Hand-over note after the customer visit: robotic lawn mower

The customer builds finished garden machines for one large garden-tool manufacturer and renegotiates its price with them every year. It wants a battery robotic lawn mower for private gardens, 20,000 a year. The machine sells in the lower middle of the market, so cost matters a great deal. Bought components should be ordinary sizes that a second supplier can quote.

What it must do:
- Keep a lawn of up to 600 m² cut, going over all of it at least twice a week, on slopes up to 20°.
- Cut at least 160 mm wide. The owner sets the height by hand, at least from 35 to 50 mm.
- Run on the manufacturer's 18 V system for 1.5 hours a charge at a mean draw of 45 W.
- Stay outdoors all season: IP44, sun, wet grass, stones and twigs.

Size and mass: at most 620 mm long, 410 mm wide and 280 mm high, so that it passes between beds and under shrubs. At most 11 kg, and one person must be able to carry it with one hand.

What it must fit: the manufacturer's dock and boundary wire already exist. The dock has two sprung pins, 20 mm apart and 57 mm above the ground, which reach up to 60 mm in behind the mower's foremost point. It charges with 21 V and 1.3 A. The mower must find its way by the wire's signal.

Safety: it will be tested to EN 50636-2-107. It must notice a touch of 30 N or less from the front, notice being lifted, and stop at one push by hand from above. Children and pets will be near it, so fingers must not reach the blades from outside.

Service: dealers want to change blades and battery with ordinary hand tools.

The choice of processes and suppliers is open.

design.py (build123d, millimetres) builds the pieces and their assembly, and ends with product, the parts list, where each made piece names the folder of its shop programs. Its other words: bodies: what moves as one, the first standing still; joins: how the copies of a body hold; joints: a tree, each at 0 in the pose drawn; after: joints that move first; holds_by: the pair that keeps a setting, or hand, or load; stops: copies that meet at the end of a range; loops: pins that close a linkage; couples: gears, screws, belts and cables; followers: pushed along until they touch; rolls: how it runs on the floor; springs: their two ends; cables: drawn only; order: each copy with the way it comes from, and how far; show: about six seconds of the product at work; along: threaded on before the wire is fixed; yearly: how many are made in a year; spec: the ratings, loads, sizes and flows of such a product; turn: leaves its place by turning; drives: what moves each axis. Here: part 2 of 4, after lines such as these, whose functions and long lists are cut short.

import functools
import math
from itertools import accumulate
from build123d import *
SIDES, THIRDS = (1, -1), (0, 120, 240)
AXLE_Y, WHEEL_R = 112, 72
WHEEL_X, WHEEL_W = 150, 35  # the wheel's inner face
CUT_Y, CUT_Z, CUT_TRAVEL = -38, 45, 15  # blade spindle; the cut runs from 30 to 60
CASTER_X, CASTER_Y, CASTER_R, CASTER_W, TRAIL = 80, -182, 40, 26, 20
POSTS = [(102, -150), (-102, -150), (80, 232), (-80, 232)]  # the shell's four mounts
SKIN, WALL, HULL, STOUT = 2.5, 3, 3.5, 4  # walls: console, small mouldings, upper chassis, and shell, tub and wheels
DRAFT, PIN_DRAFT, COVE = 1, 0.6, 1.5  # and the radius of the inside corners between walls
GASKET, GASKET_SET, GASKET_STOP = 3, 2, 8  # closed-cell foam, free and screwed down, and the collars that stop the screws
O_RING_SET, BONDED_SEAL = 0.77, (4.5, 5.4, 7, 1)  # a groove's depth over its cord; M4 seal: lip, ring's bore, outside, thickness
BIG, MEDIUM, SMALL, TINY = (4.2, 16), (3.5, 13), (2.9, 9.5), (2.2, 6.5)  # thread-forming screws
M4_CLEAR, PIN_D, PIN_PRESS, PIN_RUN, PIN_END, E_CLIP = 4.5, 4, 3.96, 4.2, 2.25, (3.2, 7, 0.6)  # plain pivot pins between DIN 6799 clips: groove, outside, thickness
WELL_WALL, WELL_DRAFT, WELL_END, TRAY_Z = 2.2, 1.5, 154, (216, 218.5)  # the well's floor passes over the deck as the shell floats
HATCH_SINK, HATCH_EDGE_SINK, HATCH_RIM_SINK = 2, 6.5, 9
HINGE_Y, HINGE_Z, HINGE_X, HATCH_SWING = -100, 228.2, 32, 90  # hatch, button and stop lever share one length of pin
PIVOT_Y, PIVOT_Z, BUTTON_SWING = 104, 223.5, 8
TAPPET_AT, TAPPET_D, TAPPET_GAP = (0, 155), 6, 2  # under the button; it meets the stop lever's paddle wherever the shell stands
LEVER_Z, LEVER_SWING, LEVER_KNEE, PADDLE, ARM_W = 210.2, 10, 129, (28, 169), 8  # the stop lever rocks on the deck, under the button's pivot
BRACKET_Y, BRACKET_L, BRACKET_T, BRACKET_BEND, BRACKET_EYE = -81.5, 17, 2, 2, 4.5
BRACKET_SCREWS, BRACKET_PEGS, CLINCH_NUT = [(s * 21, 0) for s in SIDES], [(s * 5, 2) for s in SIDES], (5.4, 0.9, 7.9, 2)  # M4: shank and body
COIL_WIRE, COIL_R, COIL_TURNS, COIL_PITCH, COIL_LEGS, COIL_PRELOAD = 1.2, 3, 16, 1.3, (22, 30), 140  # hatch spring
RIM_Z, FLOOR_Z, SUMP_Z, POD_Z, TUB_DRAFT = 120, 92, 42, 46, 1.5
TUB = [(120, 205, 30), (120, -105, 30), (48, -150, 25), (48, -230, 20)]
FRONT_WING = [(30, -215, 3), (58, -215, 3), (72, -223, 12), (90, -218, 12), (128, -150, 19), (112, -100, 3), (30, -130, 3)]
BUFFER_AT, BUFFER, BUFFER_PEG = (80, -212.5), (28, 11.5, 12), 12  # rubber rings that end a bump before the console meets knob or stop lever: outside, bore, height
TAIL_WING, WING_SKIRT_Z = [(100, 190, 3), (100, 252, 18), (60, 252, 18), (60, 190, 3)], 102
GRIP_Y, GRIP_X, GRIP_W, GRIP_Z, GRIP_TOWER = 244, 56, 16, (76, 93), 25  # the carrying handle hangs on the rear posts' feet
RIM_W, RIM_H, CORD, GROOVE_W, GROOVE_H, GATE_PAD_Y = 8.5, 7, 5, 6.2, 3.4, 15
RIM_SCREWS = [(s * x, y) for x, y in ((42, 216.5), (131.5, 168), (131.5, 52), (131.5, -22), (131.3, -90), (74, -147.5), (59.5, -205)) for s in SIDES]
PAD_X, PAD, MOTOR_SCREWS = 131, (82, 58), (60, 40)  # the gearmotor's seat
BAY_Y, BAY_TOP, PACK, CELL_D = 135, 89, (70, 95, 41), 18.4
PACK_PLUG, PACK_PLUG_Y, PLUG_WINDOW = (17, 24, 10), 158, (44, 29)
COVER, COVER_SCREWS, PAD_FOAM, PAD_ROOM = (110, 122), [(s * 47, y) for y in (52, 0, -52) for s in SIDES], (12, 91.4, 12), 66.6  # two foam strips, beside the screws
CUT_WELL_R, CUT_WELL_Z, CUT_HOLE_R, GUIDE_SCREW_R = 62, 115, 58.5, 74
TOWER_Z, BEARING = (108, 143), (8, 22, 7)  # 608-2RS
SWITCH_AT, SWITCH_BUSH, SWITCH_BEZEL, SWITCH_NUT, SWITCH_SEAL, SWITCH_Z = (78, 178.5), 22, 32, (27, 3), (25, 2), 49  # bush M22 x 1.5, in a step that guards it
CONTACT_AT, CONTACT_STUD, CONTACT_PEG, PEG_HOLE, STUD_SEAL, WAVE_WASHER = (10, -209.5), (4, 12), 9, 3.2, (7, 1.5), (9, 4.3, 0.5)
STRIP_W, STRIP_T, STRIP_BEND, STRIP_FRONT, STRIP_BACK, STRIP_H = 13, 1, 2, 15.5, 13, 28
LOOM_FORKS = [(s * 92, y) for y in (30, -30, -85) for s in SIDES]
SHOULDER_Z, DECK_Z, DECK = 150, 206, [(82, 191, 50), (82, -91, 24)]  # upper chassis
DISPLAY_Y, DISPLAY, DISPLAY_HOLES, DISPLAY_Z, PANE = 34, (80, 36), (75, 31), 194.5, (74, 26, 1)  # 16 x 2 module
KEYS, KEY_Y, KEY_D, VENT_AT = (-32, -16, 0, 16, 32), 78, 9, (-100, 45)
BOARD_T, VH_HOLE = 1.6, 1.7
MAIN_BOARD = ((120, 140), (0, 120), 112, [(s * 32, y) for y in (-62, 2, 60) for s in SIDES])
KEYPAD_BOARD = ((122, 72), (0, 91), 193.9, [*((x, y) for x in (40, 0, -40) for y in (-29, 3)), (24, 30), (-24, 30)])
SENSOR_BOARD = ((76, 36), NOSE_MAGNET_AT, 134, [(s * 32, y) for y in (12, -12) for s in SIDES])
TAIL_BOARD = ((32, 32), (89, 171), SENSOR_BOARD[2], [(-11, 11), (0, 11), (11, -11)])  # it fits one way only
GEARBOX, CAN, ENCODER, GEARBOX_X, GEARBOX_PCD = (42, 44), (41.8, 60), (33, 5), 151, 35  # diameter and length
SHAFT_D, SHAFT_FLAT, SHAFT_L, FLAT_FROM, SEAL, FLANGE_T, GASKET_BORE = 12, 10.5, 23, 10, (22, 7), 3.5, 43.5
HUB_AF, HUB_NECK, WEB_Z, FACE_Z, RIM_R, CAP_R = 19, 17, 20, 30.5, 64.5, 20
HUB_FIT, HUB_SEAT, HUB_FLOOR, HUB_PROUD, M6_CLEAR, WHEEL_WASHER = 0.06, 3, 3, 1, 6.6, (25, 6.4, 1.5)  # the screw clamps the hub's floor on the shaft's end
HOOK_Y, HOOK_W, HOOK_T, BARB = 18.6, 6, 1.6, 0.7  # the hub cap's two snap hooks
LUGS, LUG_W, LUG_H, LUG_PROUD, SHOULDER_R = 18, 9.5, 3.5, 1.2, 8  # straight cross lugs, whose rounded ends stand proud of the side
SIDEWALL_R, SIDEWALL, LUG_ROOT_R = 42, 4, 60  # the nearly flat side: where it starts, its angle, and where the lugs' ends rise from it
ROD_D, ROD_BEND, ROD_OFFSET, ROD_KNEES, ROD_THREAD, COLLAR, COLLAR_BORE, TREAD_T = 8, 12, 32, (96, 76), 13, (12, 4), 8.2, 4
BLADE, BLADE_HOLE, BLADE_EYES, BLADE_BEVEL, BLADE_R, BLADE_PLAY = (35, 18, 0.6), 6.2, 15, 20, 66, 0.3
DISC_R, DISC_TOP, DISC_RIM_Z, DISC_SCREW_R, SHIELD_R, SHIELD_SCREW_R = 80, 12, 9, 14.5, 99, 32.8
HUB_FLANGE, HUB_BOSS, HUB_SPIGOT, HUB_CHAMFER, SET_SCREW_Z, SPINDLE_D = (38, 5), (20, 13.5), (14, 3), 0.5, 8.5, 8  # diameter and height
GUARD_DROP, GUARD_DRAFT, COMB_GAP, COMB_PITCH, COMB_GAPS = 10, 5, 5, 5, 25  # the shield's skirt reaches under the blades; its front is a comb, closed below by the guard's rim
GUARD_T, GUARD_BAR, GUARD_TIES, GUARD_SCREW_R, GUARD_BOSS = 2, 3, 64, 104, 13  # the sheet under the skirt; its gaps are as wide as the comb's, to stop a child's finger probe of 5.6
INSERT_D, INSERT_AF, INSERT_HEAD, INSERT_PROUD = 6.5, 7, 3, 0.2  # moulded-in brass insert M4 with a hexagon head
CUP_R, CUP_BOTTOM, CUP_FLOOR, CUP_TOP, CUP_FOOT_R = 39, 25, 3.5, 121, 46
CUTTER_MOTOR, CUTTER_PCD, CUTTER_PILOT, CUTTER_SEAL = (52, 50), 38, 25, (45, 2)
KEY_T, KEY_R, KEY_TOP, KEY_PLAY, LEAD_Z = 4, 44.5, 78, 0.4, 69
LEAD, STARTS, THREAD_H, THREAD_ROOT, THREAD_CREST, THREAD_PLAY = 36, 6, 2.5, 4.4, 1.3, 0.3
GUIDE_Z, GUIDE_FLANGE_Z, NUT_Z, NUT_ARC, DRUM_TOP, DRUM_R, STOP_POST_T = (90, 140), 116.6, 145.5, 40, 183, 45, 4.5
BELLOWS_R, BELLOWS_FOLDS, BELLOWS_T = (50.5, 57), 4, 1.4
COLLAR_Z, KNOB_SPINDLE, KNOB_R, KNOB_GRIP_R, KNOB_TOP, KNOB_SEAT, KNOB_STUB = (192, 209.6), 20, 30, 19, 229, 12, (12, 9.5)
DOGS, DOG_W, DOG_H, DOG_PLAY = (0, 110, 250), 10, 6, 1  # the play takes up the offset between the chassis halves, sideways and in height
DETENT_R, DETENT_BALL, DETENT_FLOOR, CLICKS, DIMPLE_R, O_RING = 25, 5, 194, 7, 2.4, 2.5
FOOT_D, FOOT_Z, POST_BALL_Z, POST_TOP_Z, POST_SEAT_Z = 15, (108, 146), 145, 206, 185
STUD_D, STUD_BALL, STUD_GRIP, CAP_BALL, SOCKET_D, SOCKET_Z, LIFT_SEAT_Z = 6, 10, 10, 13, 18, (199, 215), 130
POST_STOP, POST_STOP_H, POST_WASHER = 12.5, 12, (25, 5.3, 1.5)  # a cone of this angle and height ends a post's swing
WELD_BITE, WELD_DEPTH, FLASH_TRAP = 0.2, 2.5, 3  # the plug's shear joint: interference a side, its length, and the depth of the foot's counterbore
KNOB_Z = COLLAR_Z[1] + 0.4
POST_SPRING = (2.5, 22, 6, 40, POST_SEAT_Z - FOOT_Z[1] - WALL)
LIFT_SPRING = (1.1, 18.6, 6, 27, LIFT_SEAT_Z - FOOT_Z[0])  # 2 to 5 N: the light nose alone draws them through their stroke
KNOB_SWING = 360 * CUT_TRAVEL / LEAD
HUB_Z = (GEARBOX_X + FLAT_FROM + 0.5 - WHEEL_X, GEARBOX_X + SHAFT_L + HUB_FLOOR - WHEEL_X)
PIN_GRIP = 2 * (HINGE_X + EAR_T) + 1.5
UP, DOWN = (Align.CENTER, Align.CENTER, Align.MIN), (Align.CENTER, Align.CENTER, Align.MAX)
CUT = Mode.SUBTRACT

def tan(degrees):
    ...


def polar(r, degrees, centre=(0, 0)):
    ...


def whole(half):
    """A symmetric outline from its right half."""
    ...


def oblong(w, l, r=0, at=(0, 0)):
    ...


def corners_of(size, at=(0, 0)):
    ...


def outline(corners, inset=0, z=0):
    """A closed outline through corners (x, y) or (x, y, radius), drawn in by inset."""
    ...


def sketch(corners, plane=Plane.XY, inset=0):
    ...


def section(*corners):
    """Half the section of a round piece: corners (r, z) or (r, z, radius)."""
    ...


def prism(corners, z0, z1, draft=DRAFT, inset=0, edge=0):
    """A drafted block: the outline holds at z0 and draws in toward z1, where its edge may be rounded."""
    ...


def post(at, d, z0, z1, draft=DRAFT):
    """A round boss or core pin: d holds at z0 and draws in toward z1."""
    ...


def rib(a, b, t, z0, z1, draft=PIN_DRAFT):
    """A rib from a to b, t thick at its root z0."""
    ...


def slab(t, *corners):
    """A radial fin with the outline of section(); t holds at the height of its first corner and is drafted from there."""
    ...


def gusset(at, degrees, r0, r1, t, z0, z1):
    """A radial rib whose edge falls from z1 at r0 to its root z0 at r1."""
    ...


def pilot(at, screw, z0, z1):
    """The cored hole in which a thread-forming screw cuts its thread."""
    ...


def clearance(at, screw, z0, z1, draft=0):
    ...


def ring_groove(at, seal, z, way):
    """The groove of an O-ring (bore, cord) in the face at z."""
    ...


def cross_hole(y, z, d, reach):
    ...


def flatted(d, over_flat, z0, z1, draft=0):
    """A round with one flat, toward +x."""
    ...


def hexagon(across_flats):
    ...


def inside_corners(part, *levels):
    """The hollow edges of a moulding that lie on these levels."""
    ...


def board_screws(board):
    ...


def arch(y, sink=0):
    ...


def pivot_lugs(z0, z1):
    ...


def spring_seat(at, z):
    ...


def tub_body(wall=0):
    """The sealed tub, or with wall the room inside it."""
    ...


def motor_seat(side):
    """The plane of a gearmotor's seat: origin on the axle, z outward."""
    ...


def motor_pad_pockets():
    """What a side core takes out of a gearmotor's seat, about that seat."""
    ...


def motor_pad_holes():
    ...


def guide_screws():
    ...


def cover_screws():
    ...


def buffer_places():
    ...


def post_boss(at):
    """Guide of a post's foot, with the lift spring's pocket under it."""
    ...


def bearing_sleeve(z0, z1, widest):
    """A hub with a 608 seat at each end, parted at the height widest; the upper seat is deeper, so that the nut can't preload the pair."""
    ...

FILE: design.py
def make_lower_chassis():
    tub, floor, sump, plate = whole(TUB), FLOOR_Z + STOUT, SUMP_Z + STOUT, RIM_Z - STOUT
    casters, contacts = [(s * CASTER_X, CASTER_Y) for s in SIDES], [(s * CONTACT_AT[0], CONTACT_AT[1]) for s in SIDES]
    with BuildPart() as wings:  # for the casters, the buffers and the posts: a plate with a skirt
        for wing in ([(s * x, y, r) for x, y, r in corners] for corners in (FRONT_WING, TAIL_WING) for s in SIDES):
            add(prism(wing, RIM_Z, WING_SKIRT_Z) - prism(wing, plate, WING_SKIRT_Z - 1, -DRAFT, STOUT))
        add([rib((s * a[0], a[1]), (s * b[0], b[1]), 2.2, plate + 1, WING_SKIRT_Z + 2) for s in SIDES for a, b in (((CASTER_X, CASTER_Y), (44, CASTER_Y)), ((CASTER_X, CASTER_Y), (58, -141)))])
        add([post(at, LIFT_SPRING[1] + 4, plate, RIM_Z, 0) for at in POSTS], mode=CUT)
        add([Pos(*at) * Solid.revolve(section((0, RIM_Z), (BUFFER_PEG / 2, RIM_Z), (BUFFER_PEG / 2 - 0.15, RIM_Z + BUFFER[2]), (BUFFER_PEG / 2 - 1, RIM_Z + BUFFER[2] + 1.5), (0, RIM_Z + BUFFER[2] + 1.5)), 360, Axis.Z) for at in buffer_places()])
        add([post(at, BUFFER_PEG - 2 * WALL, plate, RIM_Z + BUFFER[2] - 1.5) for at in buffer_places()], mode=CUT)
        add([post(at, BEARING[1] + 2, WING_SKIRT_Z - 1, RIM_Z, 0) + post(at, BEARING[1] + 12, WING_SKIRT_Z - 1, TOWER_Z[0] + 2, 20) for at in casters], mode=CUT)
        add([Pos(*at) * Solid.revolve(bearing_sleeve(*TOWER_Z, RIM_Z), 360, Axis.Z) for at in casters] + [post_boss(at) for at in POSTS])
        add([gusset(at, 90 + math.copysign(1, at[0]) * a, 12, 23, 2.2, RIM_Z - 1, TOWER_Z[1] - 6) for at in casters for a in (5, 265)])
    with BuildPart() as rim:  # with the screw lugs and the gearmotors' seats
        add(prism(oblong(2 * PAD_X + 10, PAD[0] + 4, at=(0, AXLE_Y)), RIM_Z, SUMP_Z) & prism(oblong(2 * PAD_X, 200, at=(0, AXLE_Y)), RIM_Z, SUMP_Z, 0))
        add([prism(oblong(2 * PAD_X - 30, 200, at=(0, AXLE_Y)), RIM_Z + 1, SUMP_Z - 1, 0), *(motor_seat(s) * motor_pad_pockets() for s in SIDES)], mode=CUT)
        add([prism(tub, RIM_Z, RIM_Z - RIM_H, DRAFT, -RIM_W), *(post(at, 10, RIM_Z, RIM_Z - 15) for at in RIM_SCREWS)])
    ribs = [*(gusset((0, CUT_Y), a, CUT_WELL_R + 1, 98, 2.2, floor - 1, CUT_WELL_Z - 2) for a in (-22, 22, 158, 202, 248, 292)),
            *(rib((14 * s, -104), (14 * s, -186), 2.2, floor - 1, floor + 8) for s in SIDES),
            *(rib((s * 37.5, y), (s * 117, y), 2.8, sump - 1, BAY_TOP - 4) for s in SIDES for y in (144, 157)),
            *(rib((s * 20, 185), (s * 20, 202), 2.8, sump - 1, BAY_TOP - 4) for s in SIDES),
            *(gusset((s * 117, y), 90 + 90 * s, 0, 18, 2.6, floor - 1, RIM_Z - 5) for s in SIDES for y in (52, 8, -22, -56)),
            *(rib((x + 4 * s, y - 4), (x + 4 * s, y + 4), 2.2, floor - 1, floor + 16) for x, y in LOOM_FORKS for s in SIDES)]
    bosses = [*(post(at, 9, GUIDE_FLANGE_Z, floor - 1, -DRAFT) for at in guide_screws()),
              *(post(at, 6.5, MAIN_BOARD[2], BAY_TOP + 1 if at[1] > BAY_Y - PACK[1] / 2 else floor - 1, -DRAFT) for at in board_screws(MAIN_BOARD)),
              *(post(at, 6.5, SENSOR_BOARD[2], FLOOR_Z + 1, -2) for at in board_screws(SENSOR_BOARD)),
              *(post(at, 9, sump + 12, sump - 1, -DRAFT) for at in cover_screws()),
              *(post((x, y + CONTACT_PEG), PEG_HOLE - 0.2, POD_Z + 1, POD_Z - 2) for x, y in contacts)]
    pilots = [*(pilot(at, BIG, RIM_Z, RIM_Z - 16) for at in RIM_SCREWS), *(pilot(at, BIG, GUIDE_FLANGE_Z, floor + 2) for at in guide_screws()),
              *(pilot(at, BIG, SUMP_Z, sump + 10.5) for at in cover_screws()),
              *(pilot(at, SMALL, board[2], board[2] - deep) for board, deep in ((MAIN_BOARD, 15), (SENSOR_BOARD, 9)) for at in board_screws(board))]
    holes = [post((0, CUT_Y), 2 * CUT_HOLE_R, CUT_WELL_Z - STOUT - 1, CUT_WELL_Z + 1), prism(oblong(*PLUG_WINDOW, 4, (0, PACK_PLUG_Y)), BAY_TOP - 1, BAY_TOP + STOUT + 1),
             post(SWITCH_AT, SWITCH_BUSH + 0.3, SWITCH_Z, SWITCH_Z + STOUT, -PIN_DRAFT), ring_groove(SWITCH_AT, SWITCH_SEAL, SWITCH_Z, 1),
             *(post(at, M4_CLEAR, POD_Z, POD_Z + STOUT, 0) for at in contacts), *(ring_groove(at, STUD_SEAL, POD_Z, 1) for at in contacts),
             *(post(at, 5, FLOOR_Z, SENSOR_BOARD[2] - 11, 1.8) for at in board_screws(SENSOR_BOARD)), *(motor_seat(s) * hole for s in SIDES for hole in motor_pad_holes())]
    groove = prism(tub, RIM_Z, RIM_Z - GROOVE_H, 2, -GROOVE_W - 0.1) - prism(tub, RIM_Z, RIM_Z - GROOVE_H, -2, 0.1)
    groove = fillet(groove.edges().group_by(Axis.Z)[0], 1)
    with BuildPart() as chassis:
        add([tub_body(), rim.part, wings.part])
        add([tub_body(STOUT), groove], mode=CUT)
        fillet(inside_corners(chassis.part, floor) + [edge for edge in inside_corners(chassis.part, sump) if abs(edge.center().X) < COVER[0] / 2], COVE)
        add(ribs + bosses)
        add(pilots + holes, mode=CUT)
    return chassis.part


@functools.cache
def lid_body(wall=0):
    """The upper chassis over its flange, or with wall the room under it."""
    with BuildPart() as lid:
        add(prism(whole(TUB), RIM_Z - wall * 2, SHOULDER_Z - wall, 4, STOUT + 0.2 + 0.86 * wall, 5 - wall))
        add(prism(whole(DECK), SHOULDER_Z - 2 * HULL, DECK_Z - wall, 2, wall - (DECK_Z - SHOULDER_Z + 2 * HULL) * tan(2), 4.5 - wall))
    return lid.part


def display_screws():
    return corners_of(DISPLAY_HOLES, (0, DISPLAY_Y))


def make_upper_chassis():
    tub, under, knob, detent = whole(TUB), DECK_Z - HULL, (0, CUT_Y), (0, CUT_Y + DETENT_R)
    with BuildPart() as lid:
        add(prism(tub, RIM_Z, RIM_Z + HULL, DRAFT, -RIM_W))
        add([post(at, 10, RIM_Z, RIM_Z + HULL) for at in RIM_SCREWS] + [prism(oblong(10, 14, 2, (max(RIM_SCREWS)[0], GATE_PAD_Y)), RIM_Z, RIM_Z + HULL)])  # lugs, and a pad for the gate
        add(prism(tub, RIM_Z, RIM_Z - 3, 3, STOUT + 0.4))  # spigot into the tub
        add(lid_body())
        fillet(inside_corners(lid.part, RIM_Z + HULL), COVE)
        fillet(inside_corners(lid.part, SHOULDER_Z), 1)
        add(lid_body(HULL), mode=CUT)
        # gussets round the tower, and ribs under the shoulder
        add([gusset((0, y), a, DECK[0][0], 106, 2.2, SHOULDER_Z - 1, SHOULDER_Z + 34) for y in (-45, 15, 75, 135) for a in (0, 180)])
        add([rib((x, -96), (x, -170), 2.2, SHOULDER_Z - HULL + 1, SHOULDER_Z - 13) for x in (-24, 0, 24)] + [rib((s * 84, y), (s * 112, y), 2.2, SHOULDER_Z - HULL + 1, SHOULDER_Z - 13) for s in SIDES for y in (-75, -15, 105)])
        # over the deck: the stop lever's lugs and spring pocket, the knob's collar and the detent's pocket
        add([*pivot_lugs(DECK_Z, LEVER_Z + 3.7), spring_seat(TAPPET_AT, DECK_Z)])
        add(cross_hole(PIVOT_Y, LEVER_Z, PIN_PRESS, HINGE_X + 5), mode=CUT)  # the pin is tight here, so that only the lever wears
        add([post(knob, KNOB_SPINDLE + 9, DECK_Z, COLLAR_Z[1]), post(knob, KNOB_SPINDLE + 5.4, under, COLLAR_Z[0])])
        add([post(detent, DETENT_BALL + 4.6, DECK_Z, COLLAR_Z[1]), post(detent, DETENT_BALL + 4.6, under, DETENT_FLOOR - 2)])
        add([post(knob, KNOB_SPINDLE + 0.3, COLLAR_Z[1] - O_RING - 0.2, COLLAR_Z[0] - 1, -PIN_DRAFT), post(knob, KNOB_SPINDLE + 4.1, COLLAR_Z[1], COLLAR_Z[1] - O_RING - 0.2, PIN_DRAFT), post(detent, DETENT_BALL + 0.3, COLLAR_Z[1], DETENT_FLOOR, PIN_DRAFT)], mode=CUT)
        ticks = [90 + KNOB_SWING * (2 * k / (CLICKS - 1) - 1) for k in range(CLICKS)]
        add([rib(polar(KNOB_R + 2, a, knob), polar(KNOB_R + 7, a, knob), 1.4, DECK_Z, DECK_Z - 0.5, 10) for a in ticks], mode=CUT)
        # display window, keys and vent
        add([prism(oblong(PANE[0] + 0.4, PANE[1] + 0.4, 3, (0, DISPLAY_Y)), DECK_Z, DECK_Z - PANE[2]), prism(oblong(PANE[0] - 8, PANE[1] - 8, 1, (0, DISPLAY_Y)), DECK_Z, under - 1)], mode=CUT)
        add([post((x, KEY_Y), KEY_D + 1, DECK_Z, under - 1) for x in KEYS] + [post(VENT_AT, 5, SHOULDER_Z, SHOULDER_Z - HULL - 1)], mode=CUT)
        # bosses under the shoulder and the deck
        keypad, tail = KEYPAD_BOARD[2] + BOARD_T, TAIL_BOARD[2] + BOARD_T
        add([post(at, 6.2, tail, SHOULDER_Z - HULL, -DRAFT) for at in board_screws(TAIL_BOARD)])
        add([pilot(at, SMALL, tail, SHOULDER_Z - HULL) for at in board_screws(TAIL_BOARD)], mode=CUT)
        add([post(at, 4.8, DISPLAY_Z, under, -DRAFT) for at in display_screws()] + [post(at, 6.2, keypad, under, -DRAFT) for at in board_screws(KEYPAD_BOARD)])
        add([pilot(at, TINY, DISPLAY_Z, under) for at in display_screws()] + [pilot(at, SMALL, keypad, under + 1.5) for at in board_screws(KEYPAD_BOARD)], mode=CUT)
        add([clearance(at, BIG, RIM_Z, RIM_Z + HULL) for at in RIM_SCREWS], mode=CUT)
    return lid.part


def make_rim_seal():
    path = outline(whole(TUB), -GROOVE_W / 2)
    with BuildPart() as seal:
        with BuildSketch(Plane(path @ 0, z_dir=path % 0)):
            Circle(CORD / 2)
        sweep(path=path)
    return seal.part


def make_battery_cover():
    """Outer face on z = 0; its rim and collars seat on the chassis."""
    top, spigot, web, cell = WALL + GASKET_SET, WALL + 7, PAD_ROOM / 2 - PAD_FOAM[0] - 1.3, (PAD_FOAM[1] + 2.4) / 5
    beds = [oblong(PAD_FOAM[0] + 0.4, PAD_FOAM[1] + 0.4, 3, (s * (PAD_ROOM - PAD_FOAM[0] - 0.2) / 2, 0)) for s in SIDES]
    with BuildPart() as cover:
        add(prism(oblong(*COVER, 10), top, 0))
        add(prism(oblong(*COVER, 10), top, WALL, DRAFT, SKIN, 1), mode=CUT)
        add(prism(oblong(PACK[0] + 2, PACK[1] + 2, 2), WALL, spigot, 2))  # spigot into the bay
        fillet(inside_corners(cover.part, WALL), COVE)
        add([prism(bed, spigot, WALL, edge=1) for bed in beds], mode=CUT)  # they keep the pads in place
        add([prism(oblong(2 * web - 2, cell - 2, 2.5, (0, k * cell)), spigot, WALL, edge=COVE) for k in range(-2, 3)], mode=CUT)
        add([post(at, GASKET_STOP, WALL, top) for at in COVER_SCREWS])
        add([clearance(at, BIG, 0, top) for at in COVER_SCREWS], mode=CUT)
    return cover.part


def battery_gasket_shape():
    return oblong(PACK[0] + 15, PACK[1] + 15, 6.5), oblong(PACK[0] + 4, PACK[1] + 4, 3)


def make_battery_gasket():
    with BuildPart() as gasket:
        extrude(sketch(battery_gasket_shape()[0]), GASKET)
        extrude(sketch(battery_gasket_shape()[1]), GASKET, mode=CUT)
    return gasket.part


def make_battery_pad():
    with BuildPart() as pad:
        extrude(sketch(oblong(*PAD_FOAM[:2], 3)), PAD_FOAM[2])
    return pad.part


def cell_places():
    return [Location((0, (k - 2) * (CELL_D + 0.3), 0.3 + (CELL_D + 0.1) * (row + 0.5)), (0, 90, 0)) for k in range(5) for row in range(2)]


def make_battery_cells():
    with BuildPart() as cells:
        with Locations(*cell_places()):
            Cylinder(CELL_D / 2, PACK[0] - 5)
        with Locations((0, 0, 0.3 + CELL_D + 0.1)):
            Box(PACK[0] - 10, 4 * CELL_D, CELL_D)  # wrap between the cells
    return cells.part


def make_battery_frame():
    """The cell holder, with caps over the welded strips and the protection board's housing on top."""
    with BuildPart() as frame:
        Box(*PACK, align=UP)
        fillet(frame.edges().filter_by(Axis.Z), 1.8)
        Box(PACK[0] - 5, 5 * CELL_D + 1.2, PACK[2] - 3.6, align=UP, mode=CUT)
        with GridLocations(34, 0, 2, 1):
            Box(20, PACK[1], PACK[2] - 10, align=UP, mode=CUT)
        with Locations((0, PACK_PLUG_Y - BAY_Y, PACK[2])):
            Box(*PACK_PLUG, align=UP)
    return frame.part


def make_charging_strip():
    """Its foot lies under the pod, with the stud's hole on the origin; its leg faces the dock."""
    r, t, front = STRIP_BEND, STRIP_T, -STRIP_FRONT
    with BuildPart() as strip:
        extrude(sketch([(STRIP_BACK, 0), (front, 0, r), (front, STRIP_H), (front - t, STRIP_H), (front - t, -t, r + t), (STRIP_BACK, -t)], Plane.YZ), STRIP_W / 2, both=True)
        add([post((0, 0), CONTACT_STUD[0], 0, -t, 0), post((0, CONTACT_PEG), PEG_HOLE, 0, -t, 0)], mode=CUT)
    return strip.part


# ================================================================ controls under the hatch
def bracket_ear():
    """An ear of the hinge bracket, seen from the side, about the middle of the bracket's foot."""
    y, z, root = HINGE_Y - BRACKET_Y, HINGE_Z - TRAY_Z[1], BRACKET_T + BRACKET_BEND
    return [(BRACKET_L / 2, root), (BRACKET_L / 2, root + 4, 2), (y + 6, z + BRACKET_EYE, 4), (y - BRACKET_EYE, z + BRACKET_EYE, 4), (y - BRACKET_EYE, z - BRACKET_EYE, 4), (-BRACKET_L / 2, z - BRACKET_EYE, 1), (-BRACKET_L / 2, root)]

def make_hinge_bracket():
    t, r, x = BRACKET_T, BRACKET_BEND, HINGE_X
    with BuildPart() as bracket:
        extrude(sketch(whole([(x - t, t, r), (x - t, 10), (x, 10), (x, 0, r + t)]), Plane.XZ), BRACKET_L / 2, both=True)
        split(bisect_by=Plane.XY.offset(r + t), keep=Keep.BOTTOM)
        for at in (-x, x - t):
            extrude(sketch(bracket_ear(), Plane.YZ.offset(at)), t, dir=(1, 0, 0))
        add([cross_hole(HINGE_Y - BRACKET_Y, HINGE_Z - TRAY_Z[1], PIN_RUN, x), *(post(at, CLINCH_NUT[0], 0, t, 0) for at in BRACKET_SCREWS), *(post(at, PEG_HOLE, 0, t, 0) for at in BRACKET_PEGS)], mode=CUT)
    return bracket.part


def coil_legs():
    """Root and tip of the hatch spring's legs, (y, z) about the hinge: the lower lies on the bracket, the upper under the hatch."""
    ends = []
    for length, sense, height in ((COIL_LEGS[0], -1, lambda y: TRAY_Z[1] + BRACKET_T + COIL_WIRE / 2), (COIL_LEGS[1], 1, lambda y: arch(y, HATCH_SINK + SKIN + COIL_WIRE / 2))):
        angle, reach = 0, math.hypot(length, COIL_R)
        for _ in range(8):
            angle = math.degrees(math.asin((height(HINGE_Y + polar(reach, angle)[0]) - HINGE_Z) / reach))
        heading = angle - sense * math.degrees(math.atan2(COIL_R, length))
        ends.append((polar(COIL_R, heading + sense * 90), polar(reach, angle), heading))
    return ends


def coil_length():
    (_, _, lower), (_, _, upper) = coil_legs()
    return COIL_PITCH * (COIL_TURNS + (180 + lower - upper) / 360)


def make_hatch_spring():
    half = coil_length() / 2
    with BuildPart() as spring:
        add(cross_hole(0, 0, 2 * COIL_R + COIL_WIRE + 0.04, half + COIL_WIRE / 2 + 0.02) - cross_hole(0, 0, 2 * COIL_R - COIL_WIRE - 0.04, 2 * half))
        for x, (root, tip, _) in zip((half, -half), coil_legs()):
            add(Solid.make_cylinder(COIL_WIRE / 2, math.dist(root, tip), Plane((x, *root), z_dir=Vector(0, *tip) - Vector(0, *root))))
    return spring.part


def make_pivot_pin():
    """About its middle, with a groove for a clip near each end."""
    r, grip = PIN_D / 2, PIN_GRIP
    groove, end = grip / 2 + E_CLIP[2] + 0.05, grip / 2 + PIN_END
    half = [(r, grip / 2), (E_CLIP[0] / 2, grip / 2), (E_CLIP[0] / 2, groove), (r, groove), (r, end - 0.4), (r - 0.4, end), (0, end)]
    with BuildPart() as pin:
        revolve(section(*((x, -z) for x, z in half[::-1]), *half), Axis.Z)
    return pin.part


def make_keymat():
    """Top of the sheet on z = 0; its frame is squeezed by an eighth between deck and board."""
    size, sheet, frame = (KEYS[-1] - KEYS[0] + 18, 20), 1.2, DECK_Z - HULL - KEYPAD_BOARD[2] - BOARD_T + 1
    with BuildPart() as mat:
        add(prism(oblong(*size, 4), 0, -frame) - prism(oblong(*size, 4), -sheet, -frame - 1, -DRAFT, SKIN))
        for x in KEYS:
            add([prism(oblong(KEY_D, KEY_D, KEY_D / 2 - 0.1, (x, 0)), 0, HULL + 2, 2, edge=1), post((x, 0), 4, -sheet, -1.5, 5)])
    return mat.part


def make_display_window():
    with BuildPart() as pane:
        extrude(sketch(oblong(*PANE[:2], 3)), PANE[2])
    return pane.part


def make_height_knob():
    r, top, seat = KNOB_GRIP_R, KNOB_TOP - KNOB_Z, KNOB_SEAT
    with BuildPart() as knob:
        revolve(section((r - 3, 0), (KNOB_R, 0), (KNOB_R - 0.06, 3), (r, 3.2, 1), (r - 1, top, 3), (5, top), (4.8, seat + SKIN), (2, seat + SKIN), (2, seat), (1, seat), (1, 0), (8.4, 0), (8.7, seat), (8.8, top - SKIN), (r - 3.8, top - SKIN, 1)), Axis.Z)
        with PolarLocations(0, 10, 18):
            add(rib((r - 2, 0), (r + 1.8, 0), 3, 2, top - 3, 2))  # grip
        with PolarLocations(0, 6):
            add(rib((7, 0), (r - 2, 0), 1.4, 0, top - 1, -PIN_DRAFT))  # bear on the collar and keep the O-ring in
        add(prism([(-3, r - 1), (3, r - 1), (0.5, KNOB_R - 1), (-0.5, KNOB_R - 1)], 2, 4.5, 3))  # pointer
        add(flatted(KNOB_STUB[0] + 0.25, KNOB_STUB[1] + 0.25, 0, seat, PIN_DRAFT), mode=CUT)
        add([post(polar(DETENT_R, 90 + KNOB_SWING * (2 * k / (CLICKS - 1) - 1)), 2 * DIMPLE_R, 0, 1.5, 45) for k in range(CLICKS)], mode=CUT)
    return knob.part


# ================================================================ cutter and its screw lift
def helical(profile, start, arc, z):
    """A section (r, z) carried along the lift's right-hand helix, from the angle start at the height z."""
    steps = max(4, round(arc / 12))
    return Solid.make_loft([(Pos(0, 0, z + LEAD * arc / 360 * k / steps) * Rot(0, 0, start + arc * k / steps) * section(*profile)).outer_wire() for k in range(steps + 1)])


def cup_inside():
    return (CUP_R - 2, CUP_TOP), (CUP_R - 3.6, CUP_BOTTOM + CUP_FLOOR, COVE)


def make_motor_cup():
    """Heights are over the blades. Six thread starts, broken at the parting line; two keys under them."""
    pitch, floor, arc, flank = LEAD / STARTS, CUP_BOTTOM + CUP_FLOOR, 164, (THREAD_ROOT - THREAD_CREST) / 2 / THREAD_H
    root = CUP_R + 0.1
    tooth = [(root, -THREAD_ROOT / 2 + 0.1 * flank), (CUP_R + THREAD_H, -THREAD_CREST / 2), (CUP_R + THREAD_H, THREAD_CREST / 2), (root, THREAD_ROOT / 2 - 0.1 * flank)]
    comb = [(r, z + k * pitch) for k in range(-6, 6) for r, z in tooth]
    zone = Solid.revolve(section((0, KEY_TOP + 1), (CUP_R - 0.2, KEY_TOP + 1), (CUP_R + 4, KEY_TOP + 3.4), (CUP_R + 4, CUP_TOP - 2.9), (CUP_R - 0.2, CUP_TOP - 0.5), (0, CUP_TOP - 0.5)), 360, Axis.Z)
    zone = Rot(0, 0, 90) * zone & prism([(0, 1 - CUP_R), (60, 3 - CUP_R), (60, CUP_R - 3), (0, CUP_R - 1), (-60, CUP_R - 3), (-60, 3 - CUP_R)], 0, CUP_TOP, 0)
    turns = [helical([(CUP_R - 0.6, comb[0][1]), *comb, (CUP_R - 0.6, comb[-1][1])], a - arc / 2, arc, NUT_Z - CUT_Z + pitch / 2 - LEAD * arc / 720) & zone for a in (0, 180)]
    with BuildPart() as cup:
        revolve(section((CUTTER_PILOT / 2 + 0.1, CUP_BOTTOM), (CUP_FOOT_R, CUP_BOTTOM), (CUP_FOOT_R, CUP_BOTTOM + 2.4), (CUP_R, CUP_BOTTOM + 3.2, COVE), (CUP_R, CUP_TOP), *cup_inside(), (CUTTER_PILOT / 2 + 0.1, floor)), Axis.Z)
        add(turns)
        for side in SIDES:
            across = Plane((0, 0, 0), x_dir=(0, side, 0), z_dir=(side, 0, 0))
            add([across * prism(oblong(KEY_R - CUP_R + 1, KEY_TOP - CUP_BOTTOM - 1, at=(s * (KEY_R + CUP_R - 1) / 2, (KEY_TOP + CUP_BOTTOM + 1) / 2)), 0, KEY_T / 2, 2) for s in SIDES])
        add([lead_window(), ring_groove((0, 0), CUTTER_SEAL, floor, -1)], mode=CUT)
        with PolarLocations(SHIELD_SCREW_R, 3, 60):
            add(post((0, 0), 7.2, floor + 10, floor, -DRAFT))
            add(pilot((0, 0), MEDIUM, CUP_BOTTOM, floor + 8), mode=CUT)
        with PolarLocations(CUTTER_PCD / 2, 4, 45):
            add(post((0, 0), M4_CLEAR, CUP_BOTTOM, floor, 0), mode=CUT)
    return cup.part


def lead_window():
    """The blade motor's lead and plug leave the cup here."""
    return Plane.YZ * prism(oblong(13, 16, 3, (0, LEAD_Z)), CUP_R + 4, CUP_R - 6, 2)


def drum_dogs(play):
    return [Rot(0, 0, a) * rib((CUP_R + 3.4 - 4 * play, 0), (DRUM_R + 4 * play, 0), DOG_W + play, DRUM_TOP, DRUM_TOP - DOG_H - play, 4) for a in DOGS]


def make_height_drum():
    """The nut: six thread segments in a tube that stands on the guide."""
    bore, z0, flank = CUP_R + THREAD_H + THREAD_PLAY + 0.1, GUIDE_Z[1], (THREAD_ROOT - THREAD_CREST) / 2 / THREAD_H
    tip, half = CUP_R + THREAD_PLAY, (LEAD / STARTS - THREAD_ROOT) / 2 + THREAD_PLAY * flank - THREAD_PLAY / 2
    tooth = [(tip, -half), (bore + 0.6, -half - (bore + 0.6 - tip) * flank), (bore + 0.6, half + (bore + 0.6 - tip) * flank), (tip, half)]
    with BuildPart() as drum:
        revolve(section((bore + 0.15, z0), (DRUM_R + 0.1, z0), (DRUM_R - 0.35, DRUM_TOP - DOG_PLAY), (bore + 0.4, DRUM_TOP - DOG_PLAY), (bore, NUT_Z)), Axis.Z)
        with PolarLocations(0, STARTS):
            add(helical(tooth, -NUT_ARC / 2, NUT_ARC, NUT_Z - LEAD * NUT_ARC / 720))
        add(rib((DRUM_R - 1, 0), (DRUM_R + 5, 0), WALL, z0 + 7.5, z0 + 15))  # meets the guide's stop posts
        add(drum_dogs(DOG_PLAY), mode=CUT)
    return drum.part


def make_drum_head():
    """Drives the drum by three unevenly spaced dogs; its spindle carries the knob."""
    r, top, shoulder = KNOB_SPINDLE / 2, KNOB_Z, COLLAR_Z[0] - 0.3
    with BuildPart() as head:
        revolve(section((r - 2.2, DRUM_TOP), (DRUM_R + 0.5, DRUM_TOP), (DRUM_R + 0.4, DRUM_TOP + WALL), (r + 1.6, DRUM_TOP + WALL), (r + 1.5, shoulder), (r + 0.1, shoulder), (r - 0.08, top - 0.6), (r - 0.7, top), (0, top), (0, top - WALL), (r - 2.7, top - WALL)), Axis.Z)
        add(flatted(*KNOB_STUB, top, top + KNOB_SEAT - 0.2, PIN_DRAFT))
        with PolarLocations(0, 6, 20):
            add(gusset((0, 0), 0, r + 1, DRUM_R - 3, 2, DRUM_TOP + WALL - 1, DRUM_TOP + WALL + 4))
        add(drum_dogs(0))
        add(pilot((0, 0), MEDIUM, top + KNOB_SEAT - 0.2, top - 0.5), mode=CUT)
    return head.part


def stop_post_angle():
    return KNOB_SWING + sum(math.degrees(math.asin(t / 2 / (DRUM_R + 0.4))) for t in (WALL, STOP_POST_T))


def guide_finger(t, top):
    """Rises from the guide's flange and stands beside the drum."""
    foot = GUIDE_FLANGE_Z + 1
    return rib((DRUM_R + 0.4, 0), (DRUM_R + 6, 0), t, top, foot, -PIN_DRAFT) + rib((DRUM_R - 1.3, 0), (DRUM_R + 2, 0), t, GUIDE_Z[1] - 1, foot, -PIN_DRAFT)


def make_cup_guide():
    bore, (z0, z1), flange = CUP_R + THREAD_H + THREAD_PLAY, GUIDE_Z, GUIDE_FLANGE_Z
    with BuildPart() as guide:
        revolve(section((bore + 0.3, z0), (bore + 2.8, z0), (bore + 3.2, flange, COVE), (CUT_WELL_R + 5, flange), (CUT_WELL_R + 4.9, flange + WALL), (bore + 3.4, flange + WALL, COVE), (bore + 3.1, z1), (bore + 0.25, z1), (bore, flange)), Axis.Z)
        with PolarLocations(0, 4, 45):
            add(prism(oblong(24, 12, 5.5, (GUIDE_SCREW_R - 6, 0)), flange, flange + WALL))
            add(gusset((0, 0), 0, bore + 2, GUIDE_SCREW_R - 8, 2, flange + WALL - 1, z1 - 4))
            add(clearance((GUIDE_SCREW_R, 0), BIG, flange, flange + WALL), mode=CUT)
        with PolarLocations(0, 2, 90):  # keyways
            add([prism(oblong(5.6, KEY_T + 6, 1.5, (KEY_R + 0.3, 0)), flange, z, PIN_DRAFT) for z in GUIDE_Z])
            add([prism(oblong(10, KEY_T + KEY_PLAY, at=(KEY_R + KEY_PLAY - 5, 0)), flange, z, -PIN_DRAFT) for z in (z0 - 1, z1 + 1)], mode=CUT)
        for side in SIDES:  # four fingers centre the drum; the tall two end its turn
            add(Rot(0, 0, side * 28) * guide_finger(WALL, z1 + 6))
            add(Rot(0, 0, side * stop_post_angle()) * (guide_finger(STOP_POST_T, z1 + 7.5) + rib((DRUM_R + 0.4, 0), (DRUM_R + 6, 0), STOP_POST_T, z1 + 7.5, z1 + 14)))
        add(guide_slot(), mode=CUT)
    return guide.part


def guide_slot():
    """The way of the blade motor's lead through the guide."""
    return prism(oblong(17, 18, 4, (CUP_R + 4.2, 0)), GUIDE_Z[0] - 1, GUIDE_Z[1] - 3.5, 3)


def bellows_line(side=0):
    """The folds from the cup's foot up to the chassis: the middle of the wall, or its outside (1) or inside (-1)."""
    z0, z1, (inner, outer) = CUT_Z + CUP_BOTTOM + 3, CUT_WELL_Z - 3, BELLOWS_R
    return [((outer if k % 2 else inner) + 0.8 * side * BELLOWS_T, z0 + (z1 - z0) * k / (2 * BELLOWS_FOLDS), BELLOWS_T * (1 + side * (0.5 if k % 2 else -0.5))) for k in range(2 * BELLOWS_FOLDS + 1)]


def make_bellows():
    foot, half, lip = CUT_Z + CUP_BOTTOM - 1.8, 0.8 * BELLOWS_T, 2
    inside = [(CUP_R - 0.5, foot + lip), (BELLOWS_R[0] - half, foot + lip), *bellows_line(-1), (BELLOWS_R[0] - half, CUT_WELL_Z + lip)]
    outside = [(CUP_R - 0.5, foot), (BELLOWS_R[0] + half, foot), *bellows_line(1), (BELLOWS_R[0] + half, CUT_WELL_Z), (CUT_WELL_R + 2, CUT_WELL_Z), (CUT_WELL_R + 2, CUT_WELL_Z + lip)]
    with BuildPart() as bellows:
        revolve(section(*outside, *inside[::-1]), Axis.Z)
    return bellows.part


def guard_skirt():
    """(r, z) of the outside of the shield's skirt, from the top of its comb to its rim."""
    return (SHIELD_R, 3), (SHIELD_R + (3 + GUARD_DROP) * tan(GUARD_DRAFT), -GUARD_DROP)


def make_blade_shield():
    """Heights are over the blades. Its skirt is shut at the sides and behind; no finger passes the comb in front."""
    top, clamp, hole, (knee, rim) = CUP_BOTTOM, CUP_BOTTOM - 1.6, CUTTER_PCD / 2 + 5.5, guard_skirt()
    with BuildPart() as shield:
        revolve(section((hole, top), (CUP_R - 1.2, top), (CUP_R - 1, clamp), (72, clamp, 20), (SHIELD_R - 3, 14, 8), knee, rim, (rim[0] - WALL, rim[1]), (knee[0] - WALL, knee[1]), (SHIELD_R - 5.1, 12.2, 5.5), (71.5, clamp - SKIN, 17.5), (CUP_R - 1.4, clamp - SKIN),
                        (CUP_R - 1.8, top - WALL), (hole, top - WALL)), Axis.Z)
        with PolarLocations(SHIELD_SCREW_R, 3, 60):
            add(clearance((0, 0), MEDIUM, top - WALL, top), mode=CUT)
        with PolarLocations(SHIELD_R, COMB_GAPS, 270 - COMB_PITCH * (COMB_GAPS - 1) / 2, COMB_PITCH * COMB_GAPS):
            add(prism(oblong(4 * WALL, COMB_GAP), rim[1], knee[1], 3), mode=CUT)
        foot = rim[1] - BLADE[2] - BLADE_PLAY  # bosses with the inserts that hold the guard
        add([post(at, GUARD_BOSS, rim[1], foot + DISC_RIM_Z) for at in guard_screws()])
        add([Pos(*at, foot) * insert_body() for at in guard_screws()], mode=CUT)
    return shield.part


def guard_screws():
    """Beside the skirt, where neither casters nor sump are near."""
    return [polar(GUARD_SCREW_R, a) for a in (20, 160, 200, 340)]


def make_blade_guard():
    """Sheet under the shield's skirt, its upper face on z = 0: bars along the line of travel, kept apart by two ties."""
    side, pitch, rim = 11, GUARD_BAR + COMB_GAP, guard_skirt()[1][0]  # eleven bars on each side of the middle one
    with BuildSketch() as gaps:
        Circle(side * pitch + GUARD_BAR / 2 + COMB_GAP)
        with GridLocations(pitch, 0, 2 * side + 1, 1):
            Rectangle(GUARD_BAR, 2 * rim, mode=CUT)
        with GridLocations(0, GUARD_TIES, 1, 2):
            Rectangle(2 * rim, GUARD_BAR, mode=CUT)
    with BuildPart() as guard:
        add(post((0, 0), 2 * rim, 0, -GUARD_T, 0))
        add([post(at, GUARD_BOSS, 0, -GUARD_T, 0) for at in guard_screws()])
        extrude(gaps.sketch, 2 * GUARD_T, both=True, mode=CUT)
        add([post(at, M4_CLEAR, 0, -GUARD_T, 0) for at in guard_screws()], mode=CUT)
    return guard.part


def hub_profile():
    """(r, z) of the blade hub, from the face on which the disc seats."""
    (flange, t), (boss, top), (spigot, deep), c = HUB_FLANGE, HUB_BOSS, HUB_SPIGOT, HUB_CHAMFER
    return [(M4_CLEAR / 2, -deep), (spigot / 2 - c, -deep), (spigot / 2, c - deep), (spigot / 2, 0), (flange / 2 - c, 0), (flange / 2, c), (flange / 2, t - c), (flange / 2 - c, t), (boss / 2, t), (boss / 2, top - c), (boss / 2 - c, top),
            (SPINDLE_D / 2 + 0.4, top), (SPINDLE_D / 2, top - 0.4), (SPINDLE_D / 2, 0), (M4_CLEAR / 2, 0)]


def make_blade_hub():
    with BuildPart() as hub:
        revolve(section(*hub_profile()), Axis.Z)
        with PolarLocations(DISC_SCREW_R, 3, 60):
            Hole(2)  # M4, for the disc
        with Locations(Plane.YZ.offset(SPINDLE_D / 2 - 1)):
            with Locations((0, SET_SCREW_Z)):
                Cylinder(2, HUB_BOSS[0], align=UP, mode=CUT)  # M4 set screw on the shaft's flat
    return hub.part


def insert_body(z0=BLADE[2] + BLADE_PLAY):
    """The outside of a blade's insert: the screw's shoulder seats on its lower end, and its head takes pull and torque."""
    return post((0, 0), INSERT_D, z0, DISC_RIM_Z, 0) + prism(hexagon(INSERT_AF), DISC_RIM_Z - INSERT_HEAD, DISC_RIM_Z, 0)


def make_blade_disc():
    """Heights are over the blades."""
    top, pad, rim = DISC_TOP, BLADE[2] + BLADE_PLAY + INSERT_PROUD, 2
    with BuildPart() as disc:
        revolve(section((HUB_SPIGOT[0] / 2 + 0.05, top), (26, top, 10), (52, rim + WALL, 10), (DISC_R - 2.6, rim + WALL, 1), (DISC_R - 2, DISC_RIM_Z), (DISC_R, DISC_RIM_Z), (DISC_R - 0.15, rim, 3), (51.6, rim, 13), (25.6, top - WALL, 7), (HUB_SPIGOT[0] / 2 + 0.05, top - WALL)), Axis.Z)
        with PolarLocations(0, 3):
            add([post((BLADE_R, 0), 13, rim + 1, DISC_RIM_Z), post((BLADE_R, 0), 13, rim, pad, 30)])
            add([rib((BLADE_R + 4, 0), (DISC_R - 1.5, 0), 2, rim + 2, 8), rib((49, 0), (BLADE_R - 4, 0), 2, rim + 2, 8)])
            add(Pos(BLADE_R, 0) * insert_body(), mode=CUT)
        with PolarLocations(DISC_SCREW_R, 3, 60):
            add(post((0, 0), M4_CLEAR, top - WALL, top, 0), mode=CUT)
    return disc.part


def make_blade():
    """A reversible razor blade about the eye that it swings on; both long edges are bevelled."""
    length, width, t = BLADE
    land = width / 2 - t / tan(BLADE_BEVEL)
    with BuildPart() as blade:
        extrude(sketch([(-width / 2, 0), (width / 2, 0), (land, t), (-land, t)], Plane.YZ.offset(BLADE_EYES / 2)), length / 2, both=True)
        with Locations((0, 0), (BLADE_EYES, 0)):
            Hole(BLADE_HOLE / 2)
    return blade.part


# ================================================================ drive wheels: z runs outward along the axle
def motor_plate():
    return oblong(*PAD, 8)


def motor_flange_casting():
    """Bears on the gasket at z = 0 and stands on four collars."""
    seat, bore, nose = GEARBOX_X - PAD_X - GASKET_SET, GEARBOX[0] / 2 + 0.1, SEAL[0] / 2
    end = seat + SEAL[1] + 2.5
    with BuildPart() as flange:
        add(prism(motor_plate(), 0, FLANGE_T))
        revolve(section((0, 0), (bore + 3.4, 0), (bore + 3, seat + FLANGE_T, 1.5), (nose + 2.5, seat + FLANGE_T), (nose + 2.3, end), (0, end)), Axis.Z)
        add([gusset((0, 0), a, bore + 2, r, 2.2, FLANGE_T - 1, seat + 1) for a, r in ((0, 39), (180, 39), (60, 31), (120, 31), (240, 31), (300, 31))])
        revolve(section((0, 0), (bore + 0.9, 0), (bore + 0.4, 0.5), (bore, seat), (nose - 0.7, seat), (nose - 0.35, end - 0.9), (nose + 0.5, end), (0, end)), Axis.Z, mode=CUT)
        add([post(at, GASKET_STOP, 0, -GASKET_SET) for at in corners_of(MOTOR_SCREWS)])
        add([clearance(at, BIG, 0, z, -3) for at in corners_of(MOTOR_SCREWS) for z in (FLANGE_T, -GASKET_SET)], mode=CUT)
        with PolarLocations(GEARBOX_PCD / 2, 4, 45):
            add(post((0, 0), BONDED_SEAL[0] - 0.2, seat, seat + FLANGE_T, -DRAFT), mode=CUT)
    return flange.part


def make_motor_flange():
    with BuildPart() as flange:
        add(motor_flange_casting())
        Hole(SEAL[0] / 2)  # reamed for the seal and the gearbox's pilot
    return flange.part


def make_motor_gasket():
    with BuildPart() as gasket:
        extrude(sketch(motor_plate()), GASKET)
        Hole(GASKET_BORE / 2)
        with GridLocations(*MOTOR_SCREWS, 2, 2):
            Hole(GASKET_STOP / 2 + 0.25)
    return gasket.part


def hub_body(z0=HUB_Z[0]):
    """The outside of the drive hub, from z0 on."""
    return prism(hexagon(HUB_AF), z0, WEB_Z, inset=(z0 - HUB_Z[0]) * tan(DRAFT)) + post((0, 0), HUB_NECK, WEB_Z, HUB_Z[1])


def hub_bore():
    """A straight seat at the floor, drafted from there to the chamfered mouth."""
    z0, floor, size = HUB_Z[0], HUB_Z[1] - HUB_FLOOR, (SHAFT_D + HUB_FIT, SHAFT_FLAT + HUB_FIT)
    return flatted(*size, floor, floor - HUB_SEAT) + flatted(*size, floor - HUB_SEAT, z0, -PIN_DRAFT) + flatted(size[0] + 1, size[1] + 1, z0, z0 + 0.6, 45)


def make_drive_hub():
    """The wheel is moulded round its hexagon. It slips on the shaft's flat, and its floor seats on the shaft's end."""
    with BuildPart() as hub:
        add(hub_body())
        add([hub_bore(), post((0, 0), M6_CLEAR, HUB_Z[1] - HUB_FLOOR, HUB_Z[1], -DRAFT)], mode=CUT)
    return hub.part


def shoulder(r, z, radius):
    """The corner at r of a face that lies at z and falls away with the tyre's side."""
    return r, z - (r - SIDEWALL_R) * tan(SIDEWALL), radius


def wheel_rim():
    """(r, z) of the face that the tyre is moulded on."""
    return [(RIM_R, 0), shoulder(RIM_R - 0.5, FACE_Z, STOUT + 1.5), (SIDEWALL_R, FACE_Z)]


def wheel_room():
    """The room inside the wheel, reaching into its wall."""
    return Solid.revolve(section((0, -1), (RIM_R - 1.5, -1), shoulder(RIM_R - 2, FACE_Z - 1.5, STOUT), (SIDEWALL_R - 1, FACE_Z - 1.5), (SIDEWALL_R - 7.5, WEB_Z + 1.5), (0, WEB_Z + 1.5)), 360, Axis.Z)


@functools.cache
def make_drive_wheel():
    hub_z, r = HUB_Z[0] + HUB_PROUD, SIDEWALL_R
    dish = [(r - 2, FACE_Z, 1.5), (r - 8, WEB_Z + STOUT, 4), (0, WEB_Z + STOUT), (0, WEB_Z), (r - 6.3, WEB_Z, 8), (r - 0.3, FACE_Z - STOUT, 1)]
    with BuildPart() as wheel:
        revolve(section(*wheel_rim(), *dish, shoulder(RIM_R - 4.4, FACE_Z - STOUT, 2), (RIM_R - STOUT, 0)), Axis.Z)
        add([Rot(0, 0, 60 * k) * (rib((11.5, 0), (RIM_R, 0), 2.8, FACE_Z, hub_z + 1) & wheel_room()) for k in range(6)])  # ribs behind
        add(prism(hexagon(HUB_AF + 5.6), WEB_Z, hub_z))
        add(post((0, 0), 2 * CAP_R + 5, WEB_Z + STOUT, FACE_Z))  # ring for the hub cap
        add([Rot(0, 0, 60 * k + 30) * (rib((CAP_R, s * 2), (r - 2, s * 8), 2.8, WEB_Z + 2, FACE_Z - 0.3, 2) - wheel_room()) for k in range(6) for s in SIDES])  # paired spokes
        add(post((0, 0), 2 * CAP_R, FACE_Z, WEB_Z + STOUT, PIN_DRAFT), mode=CUT)
        add(post((0, 0), WHEEL_WASHER[0] - 1, WEB_Z + STOUT, HUB_Z[1]))  # lies under the washer
        add(hub_body(), mode=CUT)
        add([prism(oblong(HOOK_W + 1, 3, at=(0, s * (HOOK_Y - 1.4))), WEB_Z, WEB_Z + STOUT, 0) for s in SIDES], mode=CUT)  # windows for its hooks
    return wheel.part


def make_tyre():
    base, side, tip = WHEEL_R - LUG_H, WHEEL_W - LUG_PROUD, math.sqrt(WHEEL_R ** 2 - (LUG_W + 0.5) ** 2 / 4)
    lug = slab(LUG_W + 0.5, (RIM_R + 1, 0), (tip, 0), shoulder(tip - 0.5, WHEEL_W, SHOULDER_R), shoulder(LUG_ROOT_R + 1, WHEEL_W, 1), shoulder(LUG_ROOT_R - 1, side - 0.5, 0), shoulder(RIM_R + 0.5, side - 0.5, STOUT + 1))
    with BuildPart() as tyre:
        revolve(section((base, 0), shoulder(base - 0.5, side, SHOULDER_R), (SIDEWALL_R + 0.3, side), *wheel_rim()[::-1]), Axis.Z)
        with PolarLocations(0, LUGS):
            add(lug)
    return tyre.part


def make_hub_cap():
    """A short skirt centres it in the wheel's ring, and two hooks snap behind the web."""
    r, z, y = CAP_R - 0.15, FACE_Z, HOOK_Y
    hook = slab(HOOK_W, (y, z + 2.2), (y, WEB_Z + 0.1), (y + BARB, WEB_Z + 0.1 - BARB), (y + BARB, WEB_Z - 1.2), (y - 0.6, WEB_Z - 3.5), (y - HOOK_T + 0.1, WEB_Z - 3.5), (y - HOOK_T - 0.3, z + 2.2))
    with BuildPart() as cap:
        revolve(section((0, WHEEL_W - 0.5), (14, WHEEL_W - 0.5, 40), (CAP_R + 3.8, z + 2.2, 1.2), (CAP_R + 4, z), (r, z), (r - 0.05, z - 2.4), (r - 0.6, z - 3), (r - 1.7, z - 3), (r - 2, z + 1.2), (13.8, WHEEL_W - 2.5, 30), (0, WHEEL_W - 2.5)), Axis.Z)
        add(prism(oblong(HOOK_W + 4, 3 * CAP_R), z, z - 4, -3), mode=CUT)
        with PolarLocations(0, 2, 90):
            add(hook)
    return cap.part


# ================================================================ casters
def rod_corners():
    """The caster arm's centre line, about the swivel axis."""
    stack = COLLAR[1] + 11
    return [(0, 0, TOWER_Z[1] + stack), (0, 0, ROD_KNEES[0]), (ROD_OFFSET, 0.4 * TRAIL, ROD_KNEES[1]), (ROD_OFFSET, TRAIL, CASTER_R), (-CASTER_W / 2 - stack, TRAIL, CASTER_R)]


def make_caster_arm():
    with BuildPart() as arm:
        with BuildLine() as path:
            FilletPolyline(*rod_corners(), radius=ROD_BEND)
        with BuildSketch(Plane.XY.offset(rod_corners()[0][2])):
            Circle(ROD_D / 2)
        sweep(path=path.wire())
    return arm.part


def spacer_tube(length):
    with BuildPart() as tube:
        Cylinder(COLLAR[0] / 2, length, align=UP)
        Hole(COLLAR_BORE / 2)
    return tube.part


def make_caster_collar():
    return spacer_tube(COLLAR[1])


def make_swivel_spacer():
    return spacer_tube(TOWER_Z[1] - TOWER_Z[0] - 2 * BEARING[2])


def make_axle_spacer():
    return spacer_tube(CASTER_W - 2 * BEARING[2])


@functools.cache
def make_caster_wheel():
    r, half, hub = CASTER_R - TREAD_T, CASTER_W / 2 - 1, BEARING[1] / 2 + 2.9
    with BuildSketch(Plane.XY.offset(SKIN / 2)) as floors:  # eight pockets between the spokes
        Circle(r - 3.1)
        Circle(hub, mode=CUT)
        with PolarLocations(0, 4, angular_range=180):
            Rectangle(2 * r, 2, mode=CUT)
        fillet(floors.vertices(), 1.2)
    with BuildPart() as pockets:
        extrude(floors.sketch, half, taper=-PIN_DRAFT)
        fillet(pockets.edges().group_by(Axis.Z)[0], 1)
        mirror(about=Plane.XY)
    with BuildPart() as wheel:
        revolve(bearing_sleeve(-CASTER_W / 2, CASTER_W / 2, 0), Axis.Z)
        revolve(section((hub - 1, half), (r - 0.4, half), (r, 0), (r - 0.4, -half), (hub - 1, -half)), Axis.Z)
        add(pockets.solids(), mode=CUT)
    return wheel.part


def make_caster_tread():
    r, half = CASTER_R - TREAD_T, CASTER_W / 2 - 1
    with BuildPart() as tread:
        with BuildSketch(Plane.XZ):
            with BuildLine():
                Polyline((r + 1.6, half), (r - 0.4, half), (r, 0), (r - 0.4, -half), (r + 1.6, -half))
                ThreePointArc((r + 1.6, -half), (CASTER_R, 0), (r + 1.6, half))
            make_face()
        revolve(axis=Axis.Z)
    return tread.part


# ================================================================ shell posts
def ball_mouth():
    """(r, z) of the narrowest place over the stud's ball, where the cone begins that the stud lies against at the end of its swing."""
    ball = STUD_BALL / 2 + 0.1
    return polar(ball, math.degrees(math.acos(STUD_D / 2 / ball)) - POST_STOP, (0, POST_BALL_Z))


def make_post_foot():
    """Slides up in the chassis when the shell is lifted; seats the stud's ball and the centring spring."""
    (z0, z1), r, ball, stub = FOOT_Z, FOOT_D / 2, STUD_BALL / 2 + 0.1, POST_SPRING[1] / 2 - POST_SPRING[0] - 0.2
    mouth, top = ball_mouth(), POST_BALL_Z + POST_STOP_H
    lip = mouth[0] + (top - mouth[1]) * tan(POST_STOP)
    with BuildPart() as foot:
        revolve(section((0, z0), (r - 0.35, z0), (r, z1), (POST_SPRING[1] / 2 + 1.5, z1), (POST_SPRING[1] / 2 + 1.4, z1 + WALL), (stub, z1 + WALL), (stub - 0.3, z1 + 6), (lip + 1.6, top), (lip, top), mouth, (0, mouth[1])), Axis.Z)
        with Locations((0, 0, POST_BALL_Z)):
            Sphere(ball, mode=CUT)
        add(post((0, 0), 2 * ball, POST_BALL_Z, z0, -PIN_DRAFT), mode=CUT)
        add(post((0, 0), 2 * ball + 2.1, z0, z0 + FLASH_TRAP, 2), mode=CUT)  # leads the plug in, and takes its gate mark and the weld's flash
    return foot.part


def make_post_plug():
    """Welded into the foot, it shuts the ball in and takes the screw that keeps the post in the chassis."""
    z0, ball = FOOT_Z[0], STUD_BALL / 2 + 0.1
    top, r = POST_BALL_Z - 2.5, ball + (POST_BALL_Z - z0) * tan(PIN_DRAFT)
    band = FLASH_TRAP + WELD_DEPTH
    joint = [(r - up * tan(PIN_DRAFT) + out, z0 + up) for out, up in ((WELD_BITE, 0), (WELD_BITE, band), (0, band + WELD_BITE))]  # as moulded; it melts into the foot's bore
    with BuildPart() as plug:
        revolve(section((0, z0), *joint, (r - 0.1, z0 + 9), (ball - 0.15, top), (0, top)), Axis.Z)
        add([pilot((0, 0), BIG, z0, z0 + BIG[1]), post((0, 0), 4.5, top, z0 + BIG[1] + WALL)], mode=CUT)
        with Locations((0, 0, POST_BALL_Z)):
            Sphere(ball, mode=CUT)
    return plug.part


def make_post_stud():
    """Ball stud, about the ball's centre; its tip is knurled for the cap."""
    with BuildPart() as stud:
        Cylinder(STUD_D / 2, POST_TOP_Z - POST_BALL_Z + 1, align=UP)
        chamfer(stud.edges().group_by(Axis.Z)[-1], 0.5)
        Sphere(STUD_BALL / 2)
    return stud.part

def cap_bore():
    z0, stub = POST_SEAT_Z - 3, POST_SPRING[1] / 2 - POST_SPRING[0] - 0.2
    return [post((0, 0), STUD_D + 0.4, z0, POST_TOP_Z + 1 - STUD_GRIP, PIN_DRAFT), post((0, 0), STUD_D - 0.08, z0, POST_TOP_Z + 1, 0), Solid.revolve(section((STUD_D / 2 + 1.8, z0), (stub - 1.9, z0), (stub - 2.1, POST_SEAT_Z + 0.5), (STUD_D / 2 + 2, POST_SEAT_Z + 0.5)), 360, Axis.Z)]


def make_post_cap():
    z, stub, neck = POST_SEAT_Z, POST_SPRING[1] / 2 - POST_SPRING[0] - 0.2, 4.8
    with BuildPart() as cap:
        revolve(section((0, z - 3), (stub - 0.3, z - 3), (stub, z - 0.15), (POST_SPRING[1] / 2 + 1.5, z + 0.1), (POST_SPRING[1] / 2 + 1.5, z + 2.4), (neck + 0.6, z + WALL, 1), (neck, POST_TOP_Z), (0, POST_TOP_Z)), Axis.Z)
        with Locations((0, 0, POST_TOP_Z)):
            Sphere(CAP_BALL / 2)
        add(cap_bore(), mode=CUT)
    return cap.part


def make_post_socket():
    """Rubber cup, held in the shell by three barbs; the post's ball snaps past its mouth."""
    (z0, z1), r, ball = SOCKET_Z, SOCKET_D / 2, CAP_BALL / 2 + 0.05
    barbs = [(r - (z + up) * tan(PIN_DRAFT) + out, z0 + z + up) for z in (1.5, 5.5, 9.5) for out, up in ((0, 0), (0.4, 0.4), (0, 3))]
    with BuildPart() as socket:
        revolve(section((ball + 1.8, z0), (r, z0), *barbs, (r - 0.2, z1 - 1), (r - 1, z1), (0, z1), (0, POST_TOP_Z), (ball - 0.75, POST_TOP_Z), (ball - 0.75, POST_TOP_Z - 3.6)), Axis.Z)
        with Locations((0, 0, POST_TOP_Z)):
            Sphere(ball, mode=CUT)
    return socket.part


def handle_bar():
    (x, y), half = POSTS[2], GRIP_W / 2
    return whole([(GRIP_X - 3, GRIP_Y - half, 12), (x - 4, y - half + 1), (x + 4, y + half - 1), (GRIP_X + 1, GRIP_Y + half, 28)])
